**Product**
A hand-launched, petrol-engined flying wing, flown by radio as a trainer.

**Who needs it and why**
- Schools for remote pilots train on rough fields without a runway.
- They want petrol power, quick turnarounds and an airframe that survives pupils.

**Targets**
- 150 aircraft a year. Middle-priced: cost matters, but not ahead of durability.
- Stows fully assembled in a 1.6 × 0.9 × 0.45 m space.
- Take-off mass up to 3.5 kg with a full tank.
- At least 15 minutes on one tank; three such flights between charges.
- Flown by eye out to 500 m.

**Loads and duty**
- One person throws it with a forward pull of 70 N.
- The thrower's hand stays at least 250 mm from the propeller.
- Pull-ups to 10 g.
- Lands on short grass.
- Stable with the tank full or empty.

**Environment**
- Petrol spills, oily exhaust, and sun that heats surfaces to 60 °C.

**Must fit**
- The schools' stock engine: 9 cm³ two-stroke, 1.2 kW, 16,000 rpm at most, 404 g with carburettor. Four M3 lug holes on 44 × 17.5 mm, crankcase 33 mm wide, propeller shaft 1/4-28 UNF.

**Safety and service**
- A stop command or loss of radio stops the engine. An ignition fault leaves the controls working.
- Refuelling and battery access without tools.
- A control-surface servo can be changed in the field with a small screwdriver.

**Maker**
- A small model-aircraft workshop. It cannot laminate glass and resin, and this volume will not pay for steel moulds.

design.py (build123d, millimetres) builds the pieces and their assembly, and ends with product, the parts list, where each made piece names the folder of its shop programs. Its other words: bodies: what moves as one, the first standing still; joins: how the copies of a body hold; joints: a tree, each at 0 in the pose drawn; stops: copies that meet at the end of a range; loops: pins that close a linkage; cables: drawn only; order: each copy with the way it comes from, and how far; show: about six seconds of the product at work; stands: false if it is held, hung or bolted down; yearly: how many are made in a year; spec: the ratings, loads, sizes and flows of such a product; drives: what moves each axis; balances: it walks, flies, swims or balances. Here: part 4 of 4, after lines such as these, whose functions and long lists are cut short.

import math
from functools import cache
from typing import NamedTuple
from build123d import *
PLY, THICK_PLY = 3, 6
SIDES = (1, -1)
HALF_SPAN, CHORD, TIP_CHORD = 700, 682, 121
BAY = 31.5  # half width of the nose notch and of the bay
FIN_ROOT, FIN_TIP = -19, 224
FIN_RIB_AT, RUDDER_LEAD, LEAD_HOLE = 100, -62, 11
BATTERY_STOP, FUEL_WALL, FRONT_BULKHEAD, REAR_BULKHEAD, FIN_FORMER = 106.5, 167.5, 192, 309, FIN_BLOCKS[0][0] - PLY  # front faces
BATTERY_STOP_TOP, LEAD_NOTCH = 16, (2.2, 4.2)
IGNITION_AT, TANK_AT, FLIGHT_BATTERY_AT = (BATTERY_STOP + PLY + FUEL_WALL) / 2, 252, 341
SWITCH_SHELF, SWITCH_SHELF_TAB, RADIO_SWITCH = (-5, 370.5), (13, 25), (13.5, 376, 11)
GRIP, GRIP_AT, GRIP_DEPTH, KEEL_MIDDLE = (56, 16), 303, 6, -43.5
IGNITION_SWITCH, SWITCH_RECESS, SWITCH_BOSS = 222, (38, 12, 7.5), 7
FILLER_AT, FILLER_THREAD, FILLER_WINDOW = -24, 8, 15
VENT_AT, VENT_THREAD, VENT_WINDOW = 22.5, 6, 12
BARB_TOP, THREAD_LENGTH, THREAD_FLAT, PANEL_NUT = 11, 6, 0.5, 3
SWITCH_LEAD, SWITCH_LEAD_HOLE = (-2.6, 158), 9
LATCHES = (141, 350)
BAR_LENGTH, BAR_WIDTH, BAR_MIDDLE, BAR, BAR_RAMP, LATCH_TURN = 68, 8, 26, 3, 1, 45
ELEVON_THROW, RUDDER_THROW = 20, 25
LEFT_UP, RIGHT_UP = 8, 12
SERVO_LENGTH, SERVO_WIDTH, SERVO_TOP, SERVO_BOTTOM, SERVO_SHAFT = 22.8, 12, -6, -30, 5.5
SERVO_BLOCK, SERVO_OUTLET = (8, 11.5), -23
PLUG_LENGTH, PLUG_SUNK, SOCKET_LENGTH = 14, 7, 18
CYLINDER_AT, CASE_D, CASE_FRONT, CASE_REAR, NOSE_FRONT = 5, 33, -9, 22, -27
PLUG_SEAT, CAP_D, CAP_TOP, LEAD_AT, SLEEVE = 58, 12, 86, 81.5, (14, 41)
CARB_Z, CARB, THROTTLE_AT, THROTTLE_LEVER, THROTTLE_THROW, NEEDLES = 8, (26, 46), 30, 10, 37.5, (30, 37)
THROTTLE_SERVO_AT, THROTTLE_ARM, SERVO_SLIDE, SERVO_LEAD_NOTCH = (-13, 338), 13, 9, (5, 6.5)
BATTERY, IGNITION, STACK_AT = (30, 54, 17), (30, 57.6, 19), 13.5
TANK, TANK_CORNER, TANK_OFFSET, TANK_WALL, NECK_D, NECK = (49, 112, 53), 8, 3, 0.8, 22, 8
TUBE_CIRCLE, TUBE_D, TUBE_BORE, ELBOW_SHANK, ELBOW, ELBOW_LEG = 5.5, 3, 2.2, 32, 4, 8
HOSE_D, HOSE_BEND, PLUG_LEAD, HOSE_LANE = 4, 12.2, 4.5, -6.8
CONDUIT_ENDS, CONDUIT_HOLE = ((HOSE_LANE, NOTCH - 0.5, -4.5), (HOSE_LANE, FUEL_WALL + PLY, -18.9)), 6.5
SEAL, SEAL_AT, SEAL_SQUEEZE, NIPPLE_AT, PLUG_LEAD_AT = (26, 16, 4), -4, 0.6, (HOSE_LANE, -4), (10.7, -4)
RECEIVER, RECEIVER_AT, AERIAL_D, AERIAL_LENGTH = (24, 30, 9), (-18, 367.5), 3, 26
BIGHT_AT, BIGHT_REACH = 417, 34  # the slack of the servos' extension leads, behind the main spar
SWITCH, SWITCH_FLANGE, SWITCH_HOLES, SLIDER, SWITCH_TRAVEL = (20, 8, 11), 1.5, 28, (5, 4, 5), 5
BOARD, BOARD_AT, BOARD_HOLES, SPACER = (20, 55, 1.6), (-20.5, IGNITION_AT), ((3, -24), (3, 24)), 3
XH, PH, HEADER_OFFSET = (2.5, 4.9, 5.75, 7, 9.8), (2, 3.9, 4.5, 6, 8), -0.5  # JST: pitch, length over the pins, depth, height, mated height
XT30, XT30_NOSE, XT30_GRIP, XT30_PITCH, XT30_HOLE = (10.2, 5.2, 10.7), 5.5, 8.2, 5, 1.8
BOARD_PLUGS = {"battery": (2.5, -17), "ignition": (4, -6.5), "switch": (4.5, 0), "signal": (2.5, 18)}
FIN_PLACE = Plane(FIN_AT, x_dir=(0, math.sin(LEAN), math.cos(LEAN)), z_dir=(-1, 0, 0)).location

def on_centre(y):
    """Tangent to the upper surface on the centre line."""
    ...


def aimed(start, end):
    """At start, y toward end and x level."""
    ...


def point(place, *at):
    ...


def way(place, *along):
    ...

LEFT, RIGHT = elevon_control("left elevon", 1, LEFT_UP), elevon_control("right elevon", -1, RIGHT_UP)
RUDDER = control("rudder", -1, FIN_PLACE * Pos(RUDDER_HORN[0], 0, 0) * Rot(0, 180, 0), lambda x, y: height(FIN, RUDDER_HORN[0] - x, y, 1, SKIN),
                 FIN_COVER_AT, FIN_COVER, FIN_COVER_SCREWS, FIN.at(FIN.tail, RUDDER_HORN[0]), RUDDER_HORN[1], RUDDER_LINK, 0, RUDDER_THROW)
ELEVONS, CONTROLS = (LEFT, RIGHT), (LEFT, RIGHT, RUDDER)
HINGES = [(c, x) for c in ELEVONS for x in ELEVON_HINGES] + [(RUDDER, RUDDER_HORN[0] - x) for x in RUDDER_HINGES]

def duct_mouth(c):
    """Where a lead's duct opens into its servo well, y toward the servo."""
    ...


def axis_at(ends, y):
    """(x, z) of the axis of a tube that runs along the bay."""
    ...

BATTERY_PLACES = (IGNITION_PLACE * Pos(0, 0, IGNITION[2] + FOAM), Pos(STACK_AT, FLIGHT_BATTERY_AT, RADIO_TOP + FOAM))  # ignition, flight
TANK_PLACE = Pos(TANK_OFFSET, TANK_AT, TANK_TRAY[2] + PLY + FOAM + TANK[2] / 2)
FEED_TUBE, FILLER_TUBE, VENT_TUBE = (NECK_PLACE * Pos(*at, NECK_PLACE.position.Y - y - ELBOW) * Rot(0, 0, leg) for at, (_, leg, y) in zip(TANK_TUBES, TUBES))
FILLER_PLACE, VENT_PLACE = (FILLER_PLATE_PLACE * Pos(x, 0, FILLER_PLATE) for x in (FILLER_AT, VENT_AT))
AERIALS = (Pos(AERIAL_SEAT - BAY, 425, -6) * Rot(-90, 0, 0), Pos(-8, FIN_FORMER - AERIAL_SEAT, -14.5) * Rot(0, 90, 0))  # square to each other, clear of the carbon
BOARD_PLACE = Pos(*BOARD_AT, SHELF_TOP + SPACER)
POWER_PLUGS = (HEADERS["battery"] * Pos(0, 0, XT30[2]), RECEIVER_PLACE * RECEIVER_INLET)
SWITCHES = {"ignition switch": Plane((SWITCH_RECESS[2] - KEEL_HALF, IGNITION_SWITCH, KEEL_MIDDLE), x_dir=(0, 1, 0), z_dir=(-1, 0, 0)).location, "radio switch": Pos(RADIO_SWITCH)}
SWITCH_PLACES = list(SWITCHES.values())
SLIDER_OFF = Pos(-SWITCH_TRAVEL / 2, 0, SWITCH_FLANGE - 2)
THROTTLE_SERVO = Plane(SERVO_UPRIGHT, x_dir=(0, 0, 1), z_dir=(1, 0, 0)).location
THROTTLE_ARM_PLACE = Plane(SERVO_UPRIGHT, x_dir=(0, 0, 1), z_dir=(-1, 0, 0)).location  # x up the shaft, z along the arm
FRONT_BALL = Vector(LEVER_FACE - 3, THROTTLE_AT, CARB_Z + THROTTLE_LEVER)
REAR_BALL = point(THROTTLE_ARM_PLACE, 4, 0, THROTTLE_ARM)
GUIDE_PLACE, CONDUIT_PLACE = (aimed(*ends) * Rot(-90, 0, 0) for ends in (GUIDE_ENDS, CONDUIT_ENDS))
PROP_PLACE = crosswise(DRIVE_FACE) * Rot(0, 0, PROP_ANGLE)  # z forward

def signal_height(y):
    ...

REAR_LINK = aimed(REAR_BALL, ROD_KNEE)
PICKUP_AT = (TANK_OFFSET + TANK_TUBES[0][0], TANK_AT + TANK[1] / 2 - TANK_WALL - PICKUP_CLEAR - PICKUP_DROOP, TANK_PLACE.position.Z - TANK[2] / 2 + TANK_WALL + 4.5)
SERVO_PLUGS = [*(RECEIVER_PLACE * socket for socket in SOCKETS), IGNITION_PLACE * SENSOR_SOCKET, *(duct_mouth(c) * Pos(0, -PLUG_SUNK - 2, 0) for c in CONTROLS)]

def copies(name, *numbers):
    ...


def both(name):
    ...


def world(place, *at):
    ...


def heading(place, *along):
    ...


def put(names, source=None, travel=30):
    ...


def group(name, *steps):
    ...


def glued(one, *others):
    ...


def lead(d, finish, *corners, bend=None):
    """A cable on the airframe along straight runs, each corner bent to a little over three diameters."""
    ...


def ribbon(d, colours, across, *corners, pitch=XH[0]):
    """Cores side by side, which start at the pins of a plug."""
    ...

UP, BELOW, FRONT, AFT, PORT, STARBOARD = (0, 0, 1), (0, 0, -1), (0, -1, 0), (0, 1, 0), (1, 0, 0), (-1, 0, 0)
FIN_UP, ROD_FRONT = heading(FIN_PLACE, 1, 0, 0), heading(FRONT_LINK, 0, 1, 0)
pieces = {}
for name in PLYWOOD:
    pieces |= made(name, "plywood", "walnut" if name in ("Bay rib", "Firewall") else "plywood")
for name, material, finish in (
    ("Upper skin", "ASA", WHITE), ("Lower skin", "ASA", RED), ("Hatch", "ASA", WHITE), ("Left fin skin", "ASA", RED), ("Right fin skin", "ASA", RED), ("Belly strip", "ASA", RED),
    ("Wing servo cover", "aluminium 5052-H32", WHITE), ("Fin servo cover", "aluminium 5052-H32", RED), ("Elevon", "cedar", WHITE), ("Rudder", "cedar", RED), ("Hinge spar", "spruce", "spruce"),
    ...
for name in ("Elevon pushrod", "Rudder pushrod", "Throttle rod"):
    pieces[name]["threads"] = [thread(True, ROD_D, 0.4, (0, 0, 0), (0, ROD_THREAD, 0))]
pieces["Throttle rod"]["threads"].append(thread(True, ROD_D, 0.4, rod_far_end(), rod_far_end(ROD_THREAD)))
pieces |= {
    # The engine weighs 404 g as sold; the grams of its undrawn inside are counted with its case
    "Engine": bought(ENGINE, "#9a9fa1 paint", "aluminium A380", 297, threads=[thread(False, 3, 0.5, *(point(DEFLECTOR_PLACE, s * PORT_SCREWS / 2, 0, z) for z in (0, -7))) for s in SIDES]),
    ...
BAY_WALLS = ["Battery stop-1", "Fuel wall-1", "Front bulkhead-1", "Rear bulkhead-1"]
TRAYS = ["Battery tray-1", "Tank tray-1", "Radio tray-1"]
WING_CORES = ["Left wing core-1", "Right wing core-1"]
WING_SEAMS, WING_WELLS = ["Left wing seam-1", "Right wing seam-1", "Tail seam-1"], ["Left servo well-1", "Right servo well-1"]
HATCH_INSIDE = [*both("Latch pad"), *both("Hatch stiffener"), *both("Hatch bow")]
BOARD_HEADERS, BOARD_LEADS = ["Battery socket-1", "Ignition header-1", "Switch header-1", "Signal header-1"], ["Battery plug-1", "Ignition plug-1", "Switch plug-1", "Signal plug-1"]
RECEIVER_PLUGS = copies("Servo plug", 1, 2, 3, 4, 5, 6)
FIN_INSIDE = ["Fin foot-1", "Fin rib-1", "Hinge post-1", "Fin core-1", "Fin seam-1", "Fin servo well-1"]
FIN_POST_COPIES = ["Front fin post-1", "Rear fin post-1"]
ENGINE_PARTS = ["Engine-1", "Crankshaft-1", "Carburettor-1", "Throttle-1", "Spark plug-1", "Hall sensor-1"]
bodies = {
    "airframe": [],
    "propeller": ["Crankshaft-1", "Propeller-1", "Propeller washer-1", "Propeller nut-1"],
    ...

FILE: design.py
joints = [
    {"name": "propeller", "type": "hinge", "on": "airframe", "moves": "propeller", "at": world(PROP_PLACE), "axis": FRONT},
    {"name": "throttle", "type": "hinge", "on": "airframe", "moves": "throttle", "at": world(Pos(0, THROTTLE_AT, CARB_Z)), "axis": PORT, "range": [-THROTTLE_THROW, THROTTLE_THROW]},  # from open to idle
    {"name": "throttle arm", "type": "hinge", "on": "airframe", "moves": "throttle arm", "at": world(THROTTLE_ARM_PLACE), "axis": UP},
    {"name": "throttle rod", "type": "ball", "on": "throttle", "moves": "throttle rod", "at": world(Pos(FRONT_BALL)), "axis": heading(aimed(FRONT_BALL, REAR_BALL), 0, 1, 0)},
    *({"name": name, "type": "slide", "on": "airframe", "moves": name, "at": world(place * SLIDER_OFF), "axis": heading(place, 1, 0, 0), "range": [0, SWITCH_TRAVEL], "holds_by": [f"Switch-{k}", f"Switch slider-{k}"]}
      for k, (name, place) in enumerate(SWITCHES.items(), 1)),
    # The hatch has no track: the latches hold it down, and once they are turned it is lifted off freely
    {"name": "hatch", "type": "slide", "on": "airframe", "moves": "hatch", "at": world(on_centre(LATCHES[0])), "axis": UP, "range": [0, 40], "comes_out": True, "holds_by": "hand", "after": {"front latch": LATCH_TURN, "rear latch": LATCH_TURN}},
]
loops = [{"type": "ball", "between": ["throttle rod", "throttle arm"], "at": world(Pos(REAR_BALL)), "axis": UP}]
drives = [  # a servo's peak is its stall torque where its linkage has the least advantage
    {"joint": "propeller", "by": ["Engine-1", "Crankshaft-1"], "rated": 0.7, "peak": 0.75, "speed": 16000 * 6},
    {"joint": "throttle", "by": ["Servo case-4", "Servo output-4"], "rated": 0.13, "peak": 0.26, "speed": 520},
]
joins = [
    *glued("Lower skin-1", "Upper skin-1", "Belly strip-1", "Lower spar cap-1", "Filler plate-1", *BAY_WALLS),
    *glued("Upper skin-1", "Upper spar cap-1", "Tip fitting-1", "Fin foot-1", *both("Hatch rail"), *both("Wing servo frame")),
    *glued("Belly strip-1", "Keel-1"), *glued("Aerial-1", "Bay rib-2"), *glued("Aerial-2", "Fin former-1"),
    *glued("Main spar-1", "Upper spar cap-1", "Lower spar cap-1"), *glued("Switch shelf-1", "Main spar-1", "Bay rib-1"),
    *glued("Rear spar-1", "Rear fin block-1"), *glued("Fin former-1", "Front fin block-1"),
    *glued("Front fin post-1", "Front fin block-1", "Fin foot-1", "Fin rib-1", "Fin core-1"),
    *glued("Rear fin post-1", "Rear fin block-1", "Fin foot-1", "Fin rib-1", "Fin core-1"),
    *glued("Right fin skin-1", "Left fin skin-1", *FIN_INSIDE),
    *glued("Left fin skin-1", "Fin servo frame-1", *FIN_INSIDE),
    *glued("Fin duct-1", "Fin foot-1", "Fin core-1", "Fin servo well-1"),
    *glued("Throttle guide-1", "Firewall-1", *BAY_WALLS), *glued("Hose conduit-1", "Battery stop-1", "Fuel wall-1"),
    *glued("Board shelf-1", "Battery stop-1", "Fuel wall-1", "Bay rib-2"), *glued("Battery tray-1", "Battery stop-1", "Fuel wall-1"),
    *glued("Radio tray-1", "Rear bulkhead-1", "Pack stop-1", *copies("Servo block", 7, 8)),
    *glued("Hatch-1", *HATCH_INSIDE), *(join for across in (*both("Latch pad"), *both("Hatch bow")) for join in glued(across, *both("Hatch stiffener"))),
    # Foam pads and the hatch's seals stick by their adhesive backing, and the receiver peels off its pad
    *glued("Tank pad-1", "Tank tray-1"), *glued("Foam pad-1", "Battery tray-1"), *glued("Foam pad-2", "Ignition module-1"), *glued("Foam pad-3", "Radio tray-1"), *glued("Receiver pad-1", "Radio tray-1", "Receiver-1"),
    *glued("Battery-1", *copies("End pad", 1, 2)), *glued("Battery-2", *copies("End pad", 3, 4)), *glued("Hatch seal-1", "Hatch bow-1"), *glued("Hatch seal-2", "Hatch bow-2"),
    *glued("Firewall-1", *copies("Foot spacer", 1, 2, 3, 4)), ["Firewall seal-1", "Firewall-1", "press"],
    ["Cap spring-1", "Spark plug-1", "snap"],  # pushed on and pulled off by hand
    # Plugs hold by their spring contacts and ramps, and pull off by hand
    *([plug, "Receiver-1", "press"] for plug in (*RECEIVER_PLUGS, "Battery plug-2")),
    ["Servo plug-7", "Ignition module-1", "press"],
    *([plug, header, "press"] for plug, header in zip(BOARD_LEADS, BOARD_HEADERS)),
    *([header, "Cut-off board-1", "solder"] for header in BOARD_HEADERS),
    *(["Ignition strap-1", other, "tie"] for other in ("Battery tray-1", "Battery-1", "Ignition module-1")),
    *(["Battery strap-1", other, "tie"] for other in ("Radio tray-1", "Battery-2")),
    *(["Tank strap-1", other, "tie"] for other in ("Tank tray-1", "Fuel tank-1")),
]
for wing_skin in ("Lower skin-1", "Upper skin-1"):
    joins += glued(wing_skin, "Firewall-1", "Fin former-1", "Rear spar-1", "Front fin block-1", "Rear fin block-1", *both("Bay rib"), *both("Hinge spar"), *copies("End rib", 1, 2, 3, 4), *WING_CORES, *WING_SEAMS, *WING_WELLS)
for k, core in enumerate(WING_CORES, 1):
    joins += glued(f"Bay rib-{k}", "Firewall-1", "Fin former-1", "Main spar-1", "Rear spar-1", f"Hatch rail-{k}", f"Wing duct-{k}", f"Pour plug-{k}", "Filler plate-1", *BAY_WALLS, *TRAYS, *both("Hatch ledge"))
    joins += glued(f"Corner block-{k}", "Firewall-1", f"Bay rib-{k}", *copies("Blind nut", 2 * k - 1, 2 * k)) + glued(WING_WELLS[k - 1], f"Wing duct-{k}", core)
    joins += glued(f"Hinge spar-{k}", *copies("End rib", 2 * k - 1, 2 * k))
    joins += glued(core, f"Bay rib-{k}", f"Hinge spar-{k}", f"Wing duct-{k}", "Main spar-1", "Rear spar-1")

stops, key_steps, knob_steps = [], [], []
for k, (name, y) in enumerate(zip(("front latch", "rear latch"), LATCHES), 1):
    axis = heading(on_centre(y), 0, 0, 1)
    bodies[name] = [f"{piece}-{k}" for piece in ("Latch knob", "Latch key", "Latch screw", "Friction ring", "Detent ring")]
    joints.append({"name": name, "type": "hinge", "on": "hatch", "moves": name, "at": world(on_centre(y)), "axis": axis, "range": [0, LATCH_TURN], "holds_by": [f"Friction ring-{k}", f"Latch pad-{k}"]})
    stops += [{"joint": name, "at": at, "between": [f"Latch key-{k}", f"Latch pad-{k}"]} for at in (0, LATCH_TURN)]
    key_steps += [put(f"Latch key-{k}", UP) | {"turn": {"at": world(on_centre(y)), "axis": axis, "angle": LATCH_TURN}}, put([f"Friction ring-{k}", f"Detent ring-{k}"], axis)]
    knob_steps += [put(f"Latch knob-{k}", axis), put(f"Latch screw-{k}", axis)]

control_steps = []
for k, c in enumerate(CONTROLS, 1):
    pair, four = (2 * k - 1, 2 * k), range(4 * k - 3, 4 * k + 1)
    hinges = [n for n, (owner, _) in enumerate(HINGES, 1) if owner is c]
    if c is RUDDER:
        surface, carrier, lid, wire, horn_screws = "Rudder-1", "Hinge post-1", "Fin servo cover-1", "Rudder pushrod-1", both("Rudder horn screw, thread lock")
        flag, lever, way_in = "Rudder tag-1", "Rudder servo arm-1", "Fin duct-1"
    else:
        surface, carrier, lid, wire, horn_screws = f"Elevon-{k}", f"Hinge spar-{k}", f"Wing servo cover-{k}", f"Elevon pushrod-{k}", copies("Elevon horn screw, thread lock", *pair)
        flag, lever, way_in = f"Elevon tag-{k}", f"Servo arm-{k}", f"Wing duct-{k}"
    nylon_end, steel_end = ([f"{kind} clevis-{k}", f"{kind} clevis keeper-{k}"] for kind in ("Nylon", "Steel"))
    arm_body, rod_body, axis = f"{c.name} servo", f"{c.name} rod", heading(c.hinge, 1, 0, 0)
    bodies[c.name] = [surface, f"Horn-{k}", f"Horn bush-{k}", f"Horn backplate-{k}", *horn_screws, *copies("Horn nut", *pair), *copies("Hinge tongue", *hinges)]
    bodies[arm_body] = [f"Servo output-{k}", lever, f"Arm screw, thread lock-{k}"]
    bodies[rod_body] = [wire, flag, *nylon_end, *steel_end]
    joints += [
        {"name": c.name, "type": "hinge", "on": "airframe", "moves": c.name, "at": world(c.hinge), "axis": axis, "range": [-c.throw - c.up, c.throw - c.up]},
        {"name": arm_body, "type": "hinge", "on": "airframe", "moves": arm_body, "at": world(c.arm), "axis": axis},
        {"name": rod_body, "type": "hinge", "on": arm_body, "moves": rod_body, "at": world(c.rod), "axis": axis},
    ]
    loops.append({"between": [rod_body, c.name], "at": world(c.rod, 0, c.link, 0), "axis": axis})
    drives.append({"joint": c.name, "by": [f"Servo case-{k}", f"Servo output-{k}"], "rated": 0.13 if c is RUDDER else 0.115, "peak": 0.26 if c is RUDDER else 0.23, "speed": 420})
    joins += glued(carrier, *copies("Hinge fork", *hinges)) + glued(surface, *copies("Hinge tongue", *hinges)) + glued(lid, *copies("Servo block", *pair))
    joins += glued(wire, flag) + glued(f"Horn-{k}", f"Horn bush-{k}")
    joins.append([wire, f"Steel clevis-{k}", "solder"])  # tin-silver, with a flux for stainless steel
    joins += [[f"Servo plug-{7 + k}", f"Servo socket-{k}", "press"], [f"Servo socket-{k}", way_in, "press"]]
    out, under, shaft = heading(c.surface, 0, 0, 1), heading(c.surface, 0, 0, -1), heading(c.hinge, c.hand, 0, 0)
    control_steps += [
        group(c.name, put(surface), put(f"Horn-{k}", out), put(f"Horn bush-{k}", shaft), put(horn_screws, out), put(f"Horn backplate-{k}", under), put(copies("Horn nut", *pair), under),
              *(put([f"Hinge fork-{n}", f"Hinge tongue-{n}"], heading(c.surface, 0, -1, 0)) for n in hinges)),
        put(f"@{c.name}", heading(c.hinge, 0, 1, 0), 70),
        # The socket hangs out of the well on its extension lead; it is plugged in the open and pushed home into the duct
        group(f"{c.name} connector", put(f"Servo socket-{k}"), put(f"Servo plug-{7 + k}", heading(duct_mouth(c), 0, 1, 0), 12)),
        {"put": [f"@{c.name} connector"], "path": [heading(duct_mouth(c), 0, 34 if c is RUDDER else 22, 0), heading(c.hinge, 0, 0, 40)]},
        group(f"{c.name} servo with arm", put([f"Servo case-{k}", f"Servo output-{k}"]), put(lever, shaft), put(f"Arm screw, thread lock-{k}", shaft)),
        group(f"{c.name} servo on cover", put(lid), put(copies("Servo block", *pair), heading(c.seat, 0, 0, -1)), put(f"@{c.name} servo with arm", heading(c.servo, 0, 0, -1), 40), put(copies("Servo screw", *pair), shaft)),
        put(f"@{c.name} servo on cover", heading(c.seat, 0, 0, 1)),
        put(copies("Cover screw", *four), heading(c.seat, 0, 0, 1)),
        group(f"{c.name} linkage", put(wire), put(steel_end, heading(c.rod, 0, 1, 0)), put(flag, heading(c.rod, 0, -1, 0), 80), put(nylon_end, heading(c.rod, 0, -1, 0))),
        put(f"@{c.name} linkage", heading(c.rod, 0, 0, 1)),  # each clevis is sprung over its arm or horn, and its keeper slid on
    ]

BELLY_OUT, BELLY_IN = (heading(FILLER_PLACE, 0, 0, side) for side in (-1, 1))
order = [
    group("firewall", put("Firewall-1"), put(copies("Foot spacer", 1, 2, 3, 4), AFT), put(both("Corner block"), AFT), put(copies("Blind nut", 1, 2, 3, 4), AFT)),
    group("main spar", put("Main spar-1"), put("Lower spar cap-1", BELOW)),
    group("rear spar", put("Rear spar-1"), put("Rear fin block-1", AFT)),
    group("fin former", put("Fin former-1"), put("Front fin block-1", AFT)),
    group("ignition bay", put("Fuel wall-1"), put(["Board shelf-1", "Battery tray-1"], FRONT), put("Battery stop-1", FRONT)),
    group("radio tray", put("Radio tray-1"), put(["Pack stop-1", *copies("Servo block", 7, 8)], UP)),
    # The straps are threaded through their trays while the frame is open, and are closed over their loads later
    group("frame", put("Bay rib-2"), put("@firewall", PORT), put("@ignition bay", PORT), put(["Front bulkhead-1", "Rear bulkhead-1", "Tank tray-1", *both("Hatch ledge")], PORT), put("@radio tray", PORT), put("@fin former", PORT),
          put("Bay rib-1", PORT), put(["Hatch rail-1", "Wing duct-1"], PORT), put(["Hatch rail-2", "Wing duct-2"], STARBOARD), put("@main spar", BELOW, 70), put("@rear spar", BELOW, 40), put("Upper spar cap-1", UP), put(both("Aerial"), UP, 50),
          put(WING_WELLS[0], PORT), put(WING_WELLS[1], STARBOARD), put("Filler plate-1", BELLY_OUT), {"put": ["Switch shelf-1"], "path": [[0, -14, 0], [0, 0, 40]]},
          put("Throttle guide-1", heading(GUIDE_PLACE, 0, 0, -1), 330), put("Hose conduit-1", heading(CONDUIT_PLACE, 0, 0, -1), 190), {"put": ["Ignition strap-1", "Tank strap-1", "Battery strap-1"], "in_place": "threaded"}),
    *(group(f"{c.name} spar", put(f"Hinge spar-{k}"), put(copies("End rib", 2 * k - 1, 2 * k), AFT, 50)) for k, c in enumerate(ELEVONS, 1)),
    put("Lower skin-1"), put("Belly strip-1", BELOW),
    put("@frame", UP, 80), *(put(f"@{c.name} spar", UP) for c in ELEVONS),
    # The three extension leads and both aerials' leads are laid from the radio bay before the wing is closed
    group("upper skin", put("Upper skin-1"), put(both("Wing servo frame"), BELOW), put("Tip fitting-1", UP), put("Lead grommet-1", UP)),
    {"put": WING_SEAMS, "in_place": "poured"}, put("@upper skin", UP, 60), {"put": WING_CORES, "in_place": "poured"},
    *({"put": [f"Pour plug-{k}"], "path": [[-side * 12, 0, 0], [0, 0, 50]]} for k, side in enumerate(SIDES, 1)),
    group("keel", put("Keel-1"), put(["Switch-1", "Switch slider-1"], STARBOARD), put(both("Switch screw"), STARBOARD)), put("@keel", BELOW),
    group("left fin skin", put("Left fin skin-1"), put("Fin servo frame-1", STARBOARD)),
    group("fin frame", put("Fin foot-1"), put([*FIN_POST_COPIES, "Fin duct-1"], FIN_UP, 50), put("Fin servo well-1", FIN_UP, 90), put("Fin rib-1", FIN_UP)),
    group("fin", put("Right fin skin-1"), put("@fin frame", PORT), put("Hinge post-1", PORT), {"put": ["Fin seam-1"], "in_place": "poured"}, put("@left fin skin", PORT), {"put": ["Fin core-1"], "in_place": "poured"}),
    put("@fin", FIN_UP, 60),  # the rudder's extension goes up the straight duct as the fin is lowered
    *control_steps,
    group("board", put("Cut-off board-1"), put(BOARD_HEADERS, UP)),
    put(both("Board spacer"), UP, 50), {"put": ["@board"], "path": [[8, 0, 0], [0, 0, 50]]}, put(both("Board screw"), UP, 50),
    put(copies("Foam pad", 1, 3), UP, 70), put("Ignition module-1", UP, 70), {"put": ["Servo plug-7"], "path": [[0, -8, 0], [0, 0, 60]]}, put("Foam pad-2", UP, 50),
    put("Firewall seal-1", FRONT, 90),  # after the plug cap and the sensor's plug have gone through the opening
    # All three hoses are wired to the tank and to both fittings on the bench. The feed hose is pushed down its conduit as the tank goes in
    {"put": ["Filler valve-1"], "path": [heading(FILLER_PLACE, 0, 0, 10), [10, 0, 0], [0, 0, 65]]}, put("Vent nipple-1", BELLY_IN, 75), put(["Filler nut-1", "Vent nut-1"], BELLY_OUT),
    put("Tank pad-1", UP, 70), put(["Fuel tank-1", "Stopper-1", "Stopper cap-1", "Stopper nut-1", "Stopper screw-1", "Fuel pickup-1", "Vent tube-1", *both("Tank elbow")], UP, 70),
    {"put": ["Servo case-4", "Servo output-4"], "path": [[-SERVO_SLIDE, 0, 0], [0, 0, 70]]}, put(copies("Servo screw", 7, 8), UP, 50), put("Throttle servo arm-1", UP), put("Arm screw, thread lock-4", UP),
    put("Receiver pad-1", UP, 50), {"put": ["Receiver-1"], "path": [[0, 0, 14], [0, -4, 0], [0, 0, 36]]},
    {"put": ["Switch-2", "Switch slider-2"], "path": [[0, -2, 0], [0, 0, 40]]}, put(copies("Switch screw", 3, 4), UP),
    put(both("Engine beam"), FRONT, 90), put(copies("Foot screw, thread lock", 1, 2, 3, 4), FRONT, 90),
    group("engine", put(ENGINE_PARTS), put(["Ball link-1", "Link ball-1"], STARBOARD), put("Ball screw, thread lock-1", STARBOARD), put("Rod nut-1", ROD_FRONT), put("Throttle rod-1", ROD_FRONT)),
    put("@engine", heading(REAR_LINK, 0, 1, 0), 340),
    put(copies("Lug screw, thread lock", 1, 2, 3, 4), UP, 80), put("Exhaust deflector-1", STARBOARD), put(both("Deflector screw, thread lock"), STARBOARD),
    *({"put": names, "path": [heading(REAR_LINK, 0, -12, 0), [0, 0, 30]]} for names in (["Rod nut-2"], ["Ball link-2", "Link ball-2"])), put("Ball screw, thread lock-2", UP),
    put(["Plug cap-1", "Cap spring-1", "Lead sleeve-1", "Lead ferrule-1"], UP),
    # The shaft is first turned up against compression, and the propeller is clamped with its blades level
    put("Propeller-1", FRONT), put("Propeller washer-1", FRONT), put("Propeller nut-1", FRONT),
    *(group(f"pack {k}", put(f"Battery-{k}"), put(f"End pad-{2 * k - 1}", AFT), put(f"End pad-{2 * k}", FRONT)) for k in (1, 2)), put("@pack 1", UP, 50), put("@pack 2", UP, 50),
    put([*RECEIVER_PLUGS, "Battery plug-2"], UP, 50), put(BOARD_LEADS, UP, 50),
    # The latches are built onto the hatch on the bench, and go in with it, turned aside
    *key_steps,
    group("hatch", put("Hatch-1"), put(both("Latch pad"), BELOW), put(both("Hatch stiffener"), BELOW), put(both("Hatch bow"), BELOW), put(both("Hatch seal"), BELOW)), put("@hatch", UP),
    *knob_steps,
]

# Two rails, 160 mm apart, with no common ground. Each has a 6.4 V, 1.1 Ah pack, which is unplugged to charge, and a slide switch: the radio's under the hatch, the ignition's in the keel.
# Flight rail, 1 A in flight and 5.3 A with all four servos stalled: the rear pack (11 A, cuts at 12) goes by 1 mm2 wire and a 15 A XT30 into the receiver's 15 A bus.
#   Each servo has a 3 A socket of its own there and draws 1.3 A at most; driver and potentiometer are inside it. The three surface servos hang on extension leads.
#   The radio switch only signals to the receiver, which stays on if that lead breaks. A fifth output is the stop channel.
# Ignition rail, 0.6 A: front pack, XT30, the board's 1.5 A fuse, the ignition switch, the board's transistor, the ignition module. The board's four plugs all differ.
#   The stop channel reaches the board through an opto-coupler. The switch, the stop command and loss of signal each stop the engine, and leave the controls alive.
#   The ignition module reads the Hall sensor and fires the plug through the braided lead.
# It is flown by radio within sight, and carries no autopilot or payload. The board's controller needs its firmware, which is no part of this design.
SERVO_LEAD, POWER_LEAD, THIN_LEAD = (1.2, ("orange", "red", "brown")), (1.7, ("black", "red")), (1.2, ("black", "red"))
STOP_TAIL, RIGHT_TAIL, THROTTLE_TAIL, RUDDER_TAIL, LEFT_TAIL, SWITCH_TAIL, SENSOR_TAIL, *SERVO_TAILS = (point(place, 0, PLUG_LENGTH, 0) for place in SERVO_PLUGS)
PADS = {name: point(BOARD_PLACE, *at, BOARD[2] + (PH if name == "switch" else XH)[4]) for name, at in BOARD_PLUGS.items()}
PACK_TAILS = [point(place, 0, 0, XT30_GRIP) for place in POWER_PLUGS]
FEED, FILLER, VENT = (point(place, ELBOW + ELBOW_LEG, 0, ELBOW) for place in (FEED_TUBE, FILLER_TUBE, VENT_TUBE))
IGNITION_FRONT, STACK_SIDE = IGNITION_AT - IGNITION[1] / 2, STACK_AT - BATTERY[0] / 2
SIGNAL_LANE, OVER_RECEIVER = LEAD_NOTCH[0] / 2 - BAY, STOP_TAIL.Z + 5.5
IGNITION_SWITCH_BACK, RADIO_SWITCH_BACK = (point(place, 0, 0, -SWITCH[2]) for place in SWITCH_PLACES)


def at_height(at, z):
    return Vector(at.X, at.Y, z)


def extension(tail, *corners):
    """From its plug on the receiver, aft through the main spar. Its bight there lets the socket be drawn out of the servo's well."""
    half = tail.X + BAY - PLY  # the three bights lie one inside another
    bight = [(tail.X + reach, BIGHT_AT + end * half, OVER_RECEIVER) for reach, end in ((0, -1), (BIGHT_REACH, -1), (BIGHT_REACH, 1), (0, 1))]
    return ribbon(*SERVO_LEAD, AFT, tail, at_height(tail, OVER_RECEIVER), *bight, *corners)


def elevon_extension(c, tail):
    socket = point(duct_mouth(c), 0, -SOCKET_LENGTH, 0)
    return extension(tail, (c.hand * 20, 460, socket.Z), (c.hand * 20, socket.Y, socket.Z), socket)


def servo_lead(c, tail):
    """A loop in the well, which lets the cover be lifted."""
    mouth, outlet = duct_mouth(c), point(c.servo, c.hand * SERVO_OUTLET, SERVO_SHAFT - SERVO_LENGTH / 2, -3.5)
    out, ahead = way(mouth, 0, 1, 0), way(c.hinge, 0, -1, 0)
    turn = tail + out * (6 if c is RUDDER else 22)
    return ribbon(*SERVO_LEAD, ahead, tail, turn, turn + ahead * (18 if c is RUDDER else 26), outlet + ahead * 13, outlet)


def hose(*corners):
    return lead(HOSE_D, "yellow rubber", *corners, bend=HOSE_BEND)


def service_loop(mouth, side, x, fitting):
    """From an elbow that points to this side, over the top and down at x to a fitting's barb. It lets the tank's neck be lifted out of the bay."""
    turn, top = mouth + (side * HOSE_BEND, 0, 0), mouth.Z + 2 * HOSE_BEND
    return hose(mouth, turn, at_height(turn, top), (x, mouth.Y, top), (x, mouth.Y, 3), point(fitting, 0, 0, BARB_TOP + 4), point(fitting, 0, 0, BARB_TOP))


cables = [
    # Flight rail
    *ribbon(*POWER_LEAD, AFT, PACK_TAILS[1], at_height(PACK_TAILS[1], 12), (6, PACK_TAILS[1].Y, 12), (6, PACK_TAILS[1].Y, BATTERY_PLACES[1].position.Z + BATTERY[2]), pitch=XT30_PITCH),
    *ribbon(*THIN_LEAD, PORT, RADIO_SWITCH_BACK, at_height(RADIO_SWITCH_BACK, -4.5), (RADIO_SWITCH[0], 386, -4.5), (SWITCH_TAIL.X, 386, -4.5), (SWITCH_TAIL.X, 386, OVER_RECEIVER), at_height(SWITCH_TAIL, OVER_RECEIVER), SWITCH_TAIL),
    *elevon_extension(RIGHT, RIGHT_TAIL), *elevon_extension(LEFT, LEFT_TAIL),
    *extension(RUDDER_TAIL, (-15, 460, 3), (-15, 515, 3), (0, 530, 2), *(point(FIN_PLACE, *at) for at in ((-32, RUDDER_LEAD, 0), (FIN_ROOT + 2, RUDDER_LEAD, 0))), point(duct_mouth(RUDDER), 0, -SOCKET_LENGTH, 0)),
    *(core for c, tail in zip(CONTROLS, SERVO_TAILS) for core in servo_lead(c, tail)),
    *ribbon(*SERVO_LEAD, AFT, THROTTLE_TAIL, at_height(THROTTLE_TAIL, OVER_RECEIVER), (THROTTLE_TAIL.X, 387, OVER_RECEIVER), (THROTTLE_TAIL.X, 387, -21.5),
            *(point(THROTTLE_SERVO, SERVO_OUTLET - 1.5, SERVO_SHAFT - SERVO_LENGTH / 2 - run, 0) for run in (10, 0))),
    lead(1.1, "grey plastic", (-24, RECEIVER_AT[1] + RECEIVER[1] / 2, -6), (-24, 400, -6), point(AERIALS[0], 0, 0, -10), AERIALS[0].position),
    lead(1.1, "grey plastic", (-13, RECEIVER_AT[1] + RECEIVER[1] / 2, -6), (-13, 400, -6), (-20, 450, -14.5), point(AERIALS[1], 0, 0, -12), AERIALS[1].position),

    *ribbon(*SERVO_LEAD, AFT, STOP_TAIL, at_height(STOP_TAIL, 14.5), (SIGNAL_LANE, 355, 14.5), (SIGNAL_LANE, 330, 14.5), *((SIGNAL_LANE, y, signal_height(y)) for y in (REAR_BULKHEAD + 8, PADS["signal"].Y)),
            at_height(PADS["signal"], signal_height(FUEL_WALL)), PADS["signal"]),
    # Ignition rail
    *ribbon(*POWER_LEAD, PORT, PACK_TAILS[0], at_height(PACK_TAILS[0], 21.5), (-8.5, 110, 21.5), (-8.5, 115, 5), (STACK_SIDE, 115, 5), pitch=XT30_PITCH),
    *ribbon(*THIN_LEAD, UP, IGNITION_SWITCH_BACK, (8, IGNITION_SWITCH, KEEL_MIDDLE), (8, 200, KEEL_MIDDLE), (SWITCH_LEAD[0], 185, KEEL_MIDDLE), (*SWITCH_LEAD, -38), (*SWITCH_LEAD, -9), (-6.5, 150, 11), at_height(PADS["switch"], 11), PADS["switch"]),
    *ribbon(*THIN_LEAD, STARBOARD, PADS["ignition"], at_height(PADS["ignition"], 11), (-6.5, 126, 11), (-6.5, 123, -5), (STACK_SIDE, 123, -5)),
    *ribbon(0.9, ("black", "red", "white"), PORT, SENSOR_TAIL, SENSOR_TAIL - (0, 5, 0), (0, 73, -11.3), (0, 60, -11.3), (0, 44, -18.7), (0, -9, -18.7), (0, -17, -12), (0, NOSE_FRONT + 6.5, -12)),
    lead(PLUG_LEAD, "#a9a9a9 plastic", (0, SLEEVE[1], LEAD_AT), (0, 58, LEAD_AT), (17, 54, 54), (18, 49, 30), (11, 48, PLUG_LEAD_AT[1]), (PLUG_LEAD_AT[0], 64, PLUG_LEAD_AT[1]), (PLUG_LEAD_AT[0], IGNITION_FRONT, PLUG_LEAD_AT[1])),
    # Petrol hoses: pickup to stopper, stopper to carburettor in one length through the conduit, filler valve to a drop tube that also empties the tank, and the vent tube overboard.
    # Each is pushed 6 over its tube or barb and wired there, and is drawn only to the mouth
    hose(Vector(PICKUP_AT) - (0, 16, 0), Vector(PICKUP_AT) - (0, 35, 0), *(point(FEED_TUBE, 0, 0, -ELBOW_SHANK - run) for run in (12, 0))),
    hose(FEED, *((HOSE_LANE, y, axis_at(CONDUIT_ENDS, y)[1]) for y in (FEED.Y, 59)), (HOSE_LANE, CARB[1] + 6, NIPPLE_AT[1])),
    service_loop(FILLER, 1, FILLER_AT + 2.5, FILLER_PLACE), service_loop(VENT, -1, VENT_AT, VENT_PLACE),
    hose(*(point(FILLER_TUBE, 0, 0, -ELBOW_SHANK - run) for run in (0, 10)), point(TANK_PLACE, 10, -8, 3 - TANK[2] / 2)),
]

product = {
    "name": "Flying wing fixed-wing UAV",
    "yearly": 150,
    "pieces": pieces,
    "bodies": bodies,
    "joins": joins,
    "joints": joints,
    "stops": stops,
    "loops": loops,
    "drives": drives,
    "balances": True,  # it flies
    "stands": False,  # no undercarriage: it is thrown by its keel, and lands on it
    "cables": cables,
    "order": order,
    "show": [
        {"move": {"propeller": 720, "throttle": THROTTLE_THROW}, "seconds": 1, "steady": True},
        {"move": {"propeller": 2160, "throttle": -THROTTLE_THROW, "left elevon": ELEVON_THROW - LEFT_UP, "right elevon": ELEVON_THROW - RIGHT_UP}, "seconds": 1, "steady": True},
        {"move": {"propeller": 3960, "right elevon": -ELEVON_THROW - RIGHT_UP, "rudder": RUDDER_THROW}, "seconds": 1.2, "steady": True},
        {"move": {"propeller": 6120, "left elevon": -ELEVON_THROW - LEFT_UP, "right elevon": ELEVON_THROW - RIGHT_UP, "rudder": -RUDDER_THROW}, "seconds": 1.5, "steady": True},
        {"move": {"propeller": 7560, "throttle": 0, "left elevon": 0, "right elevon": 0, "rudder": 0}, "seconds": 1.3, "steady": True},
    ],
    "spec": {
        "grams": 2750,  # dry, as the pieces add up
        "volts": 6.4,
        "size": [2 * HALF_SPAN, None, None],
        "loads": [{"on": "Keel-1", "newtons": 70, "way": FRONT, "at": world(Pos(0, GRIP_AT - GRIP[0] / 2, KEEL_MIDDLE))}],  # the throw
        "flows": [{"of": "petrol", "bar": 0.1, "in": world(Pos(PICKUP_AT), 0, -1, 0), "out": world(Pos(0, CARB[1] - 3, CARB_Z)), "bore": 1}],
    },
}
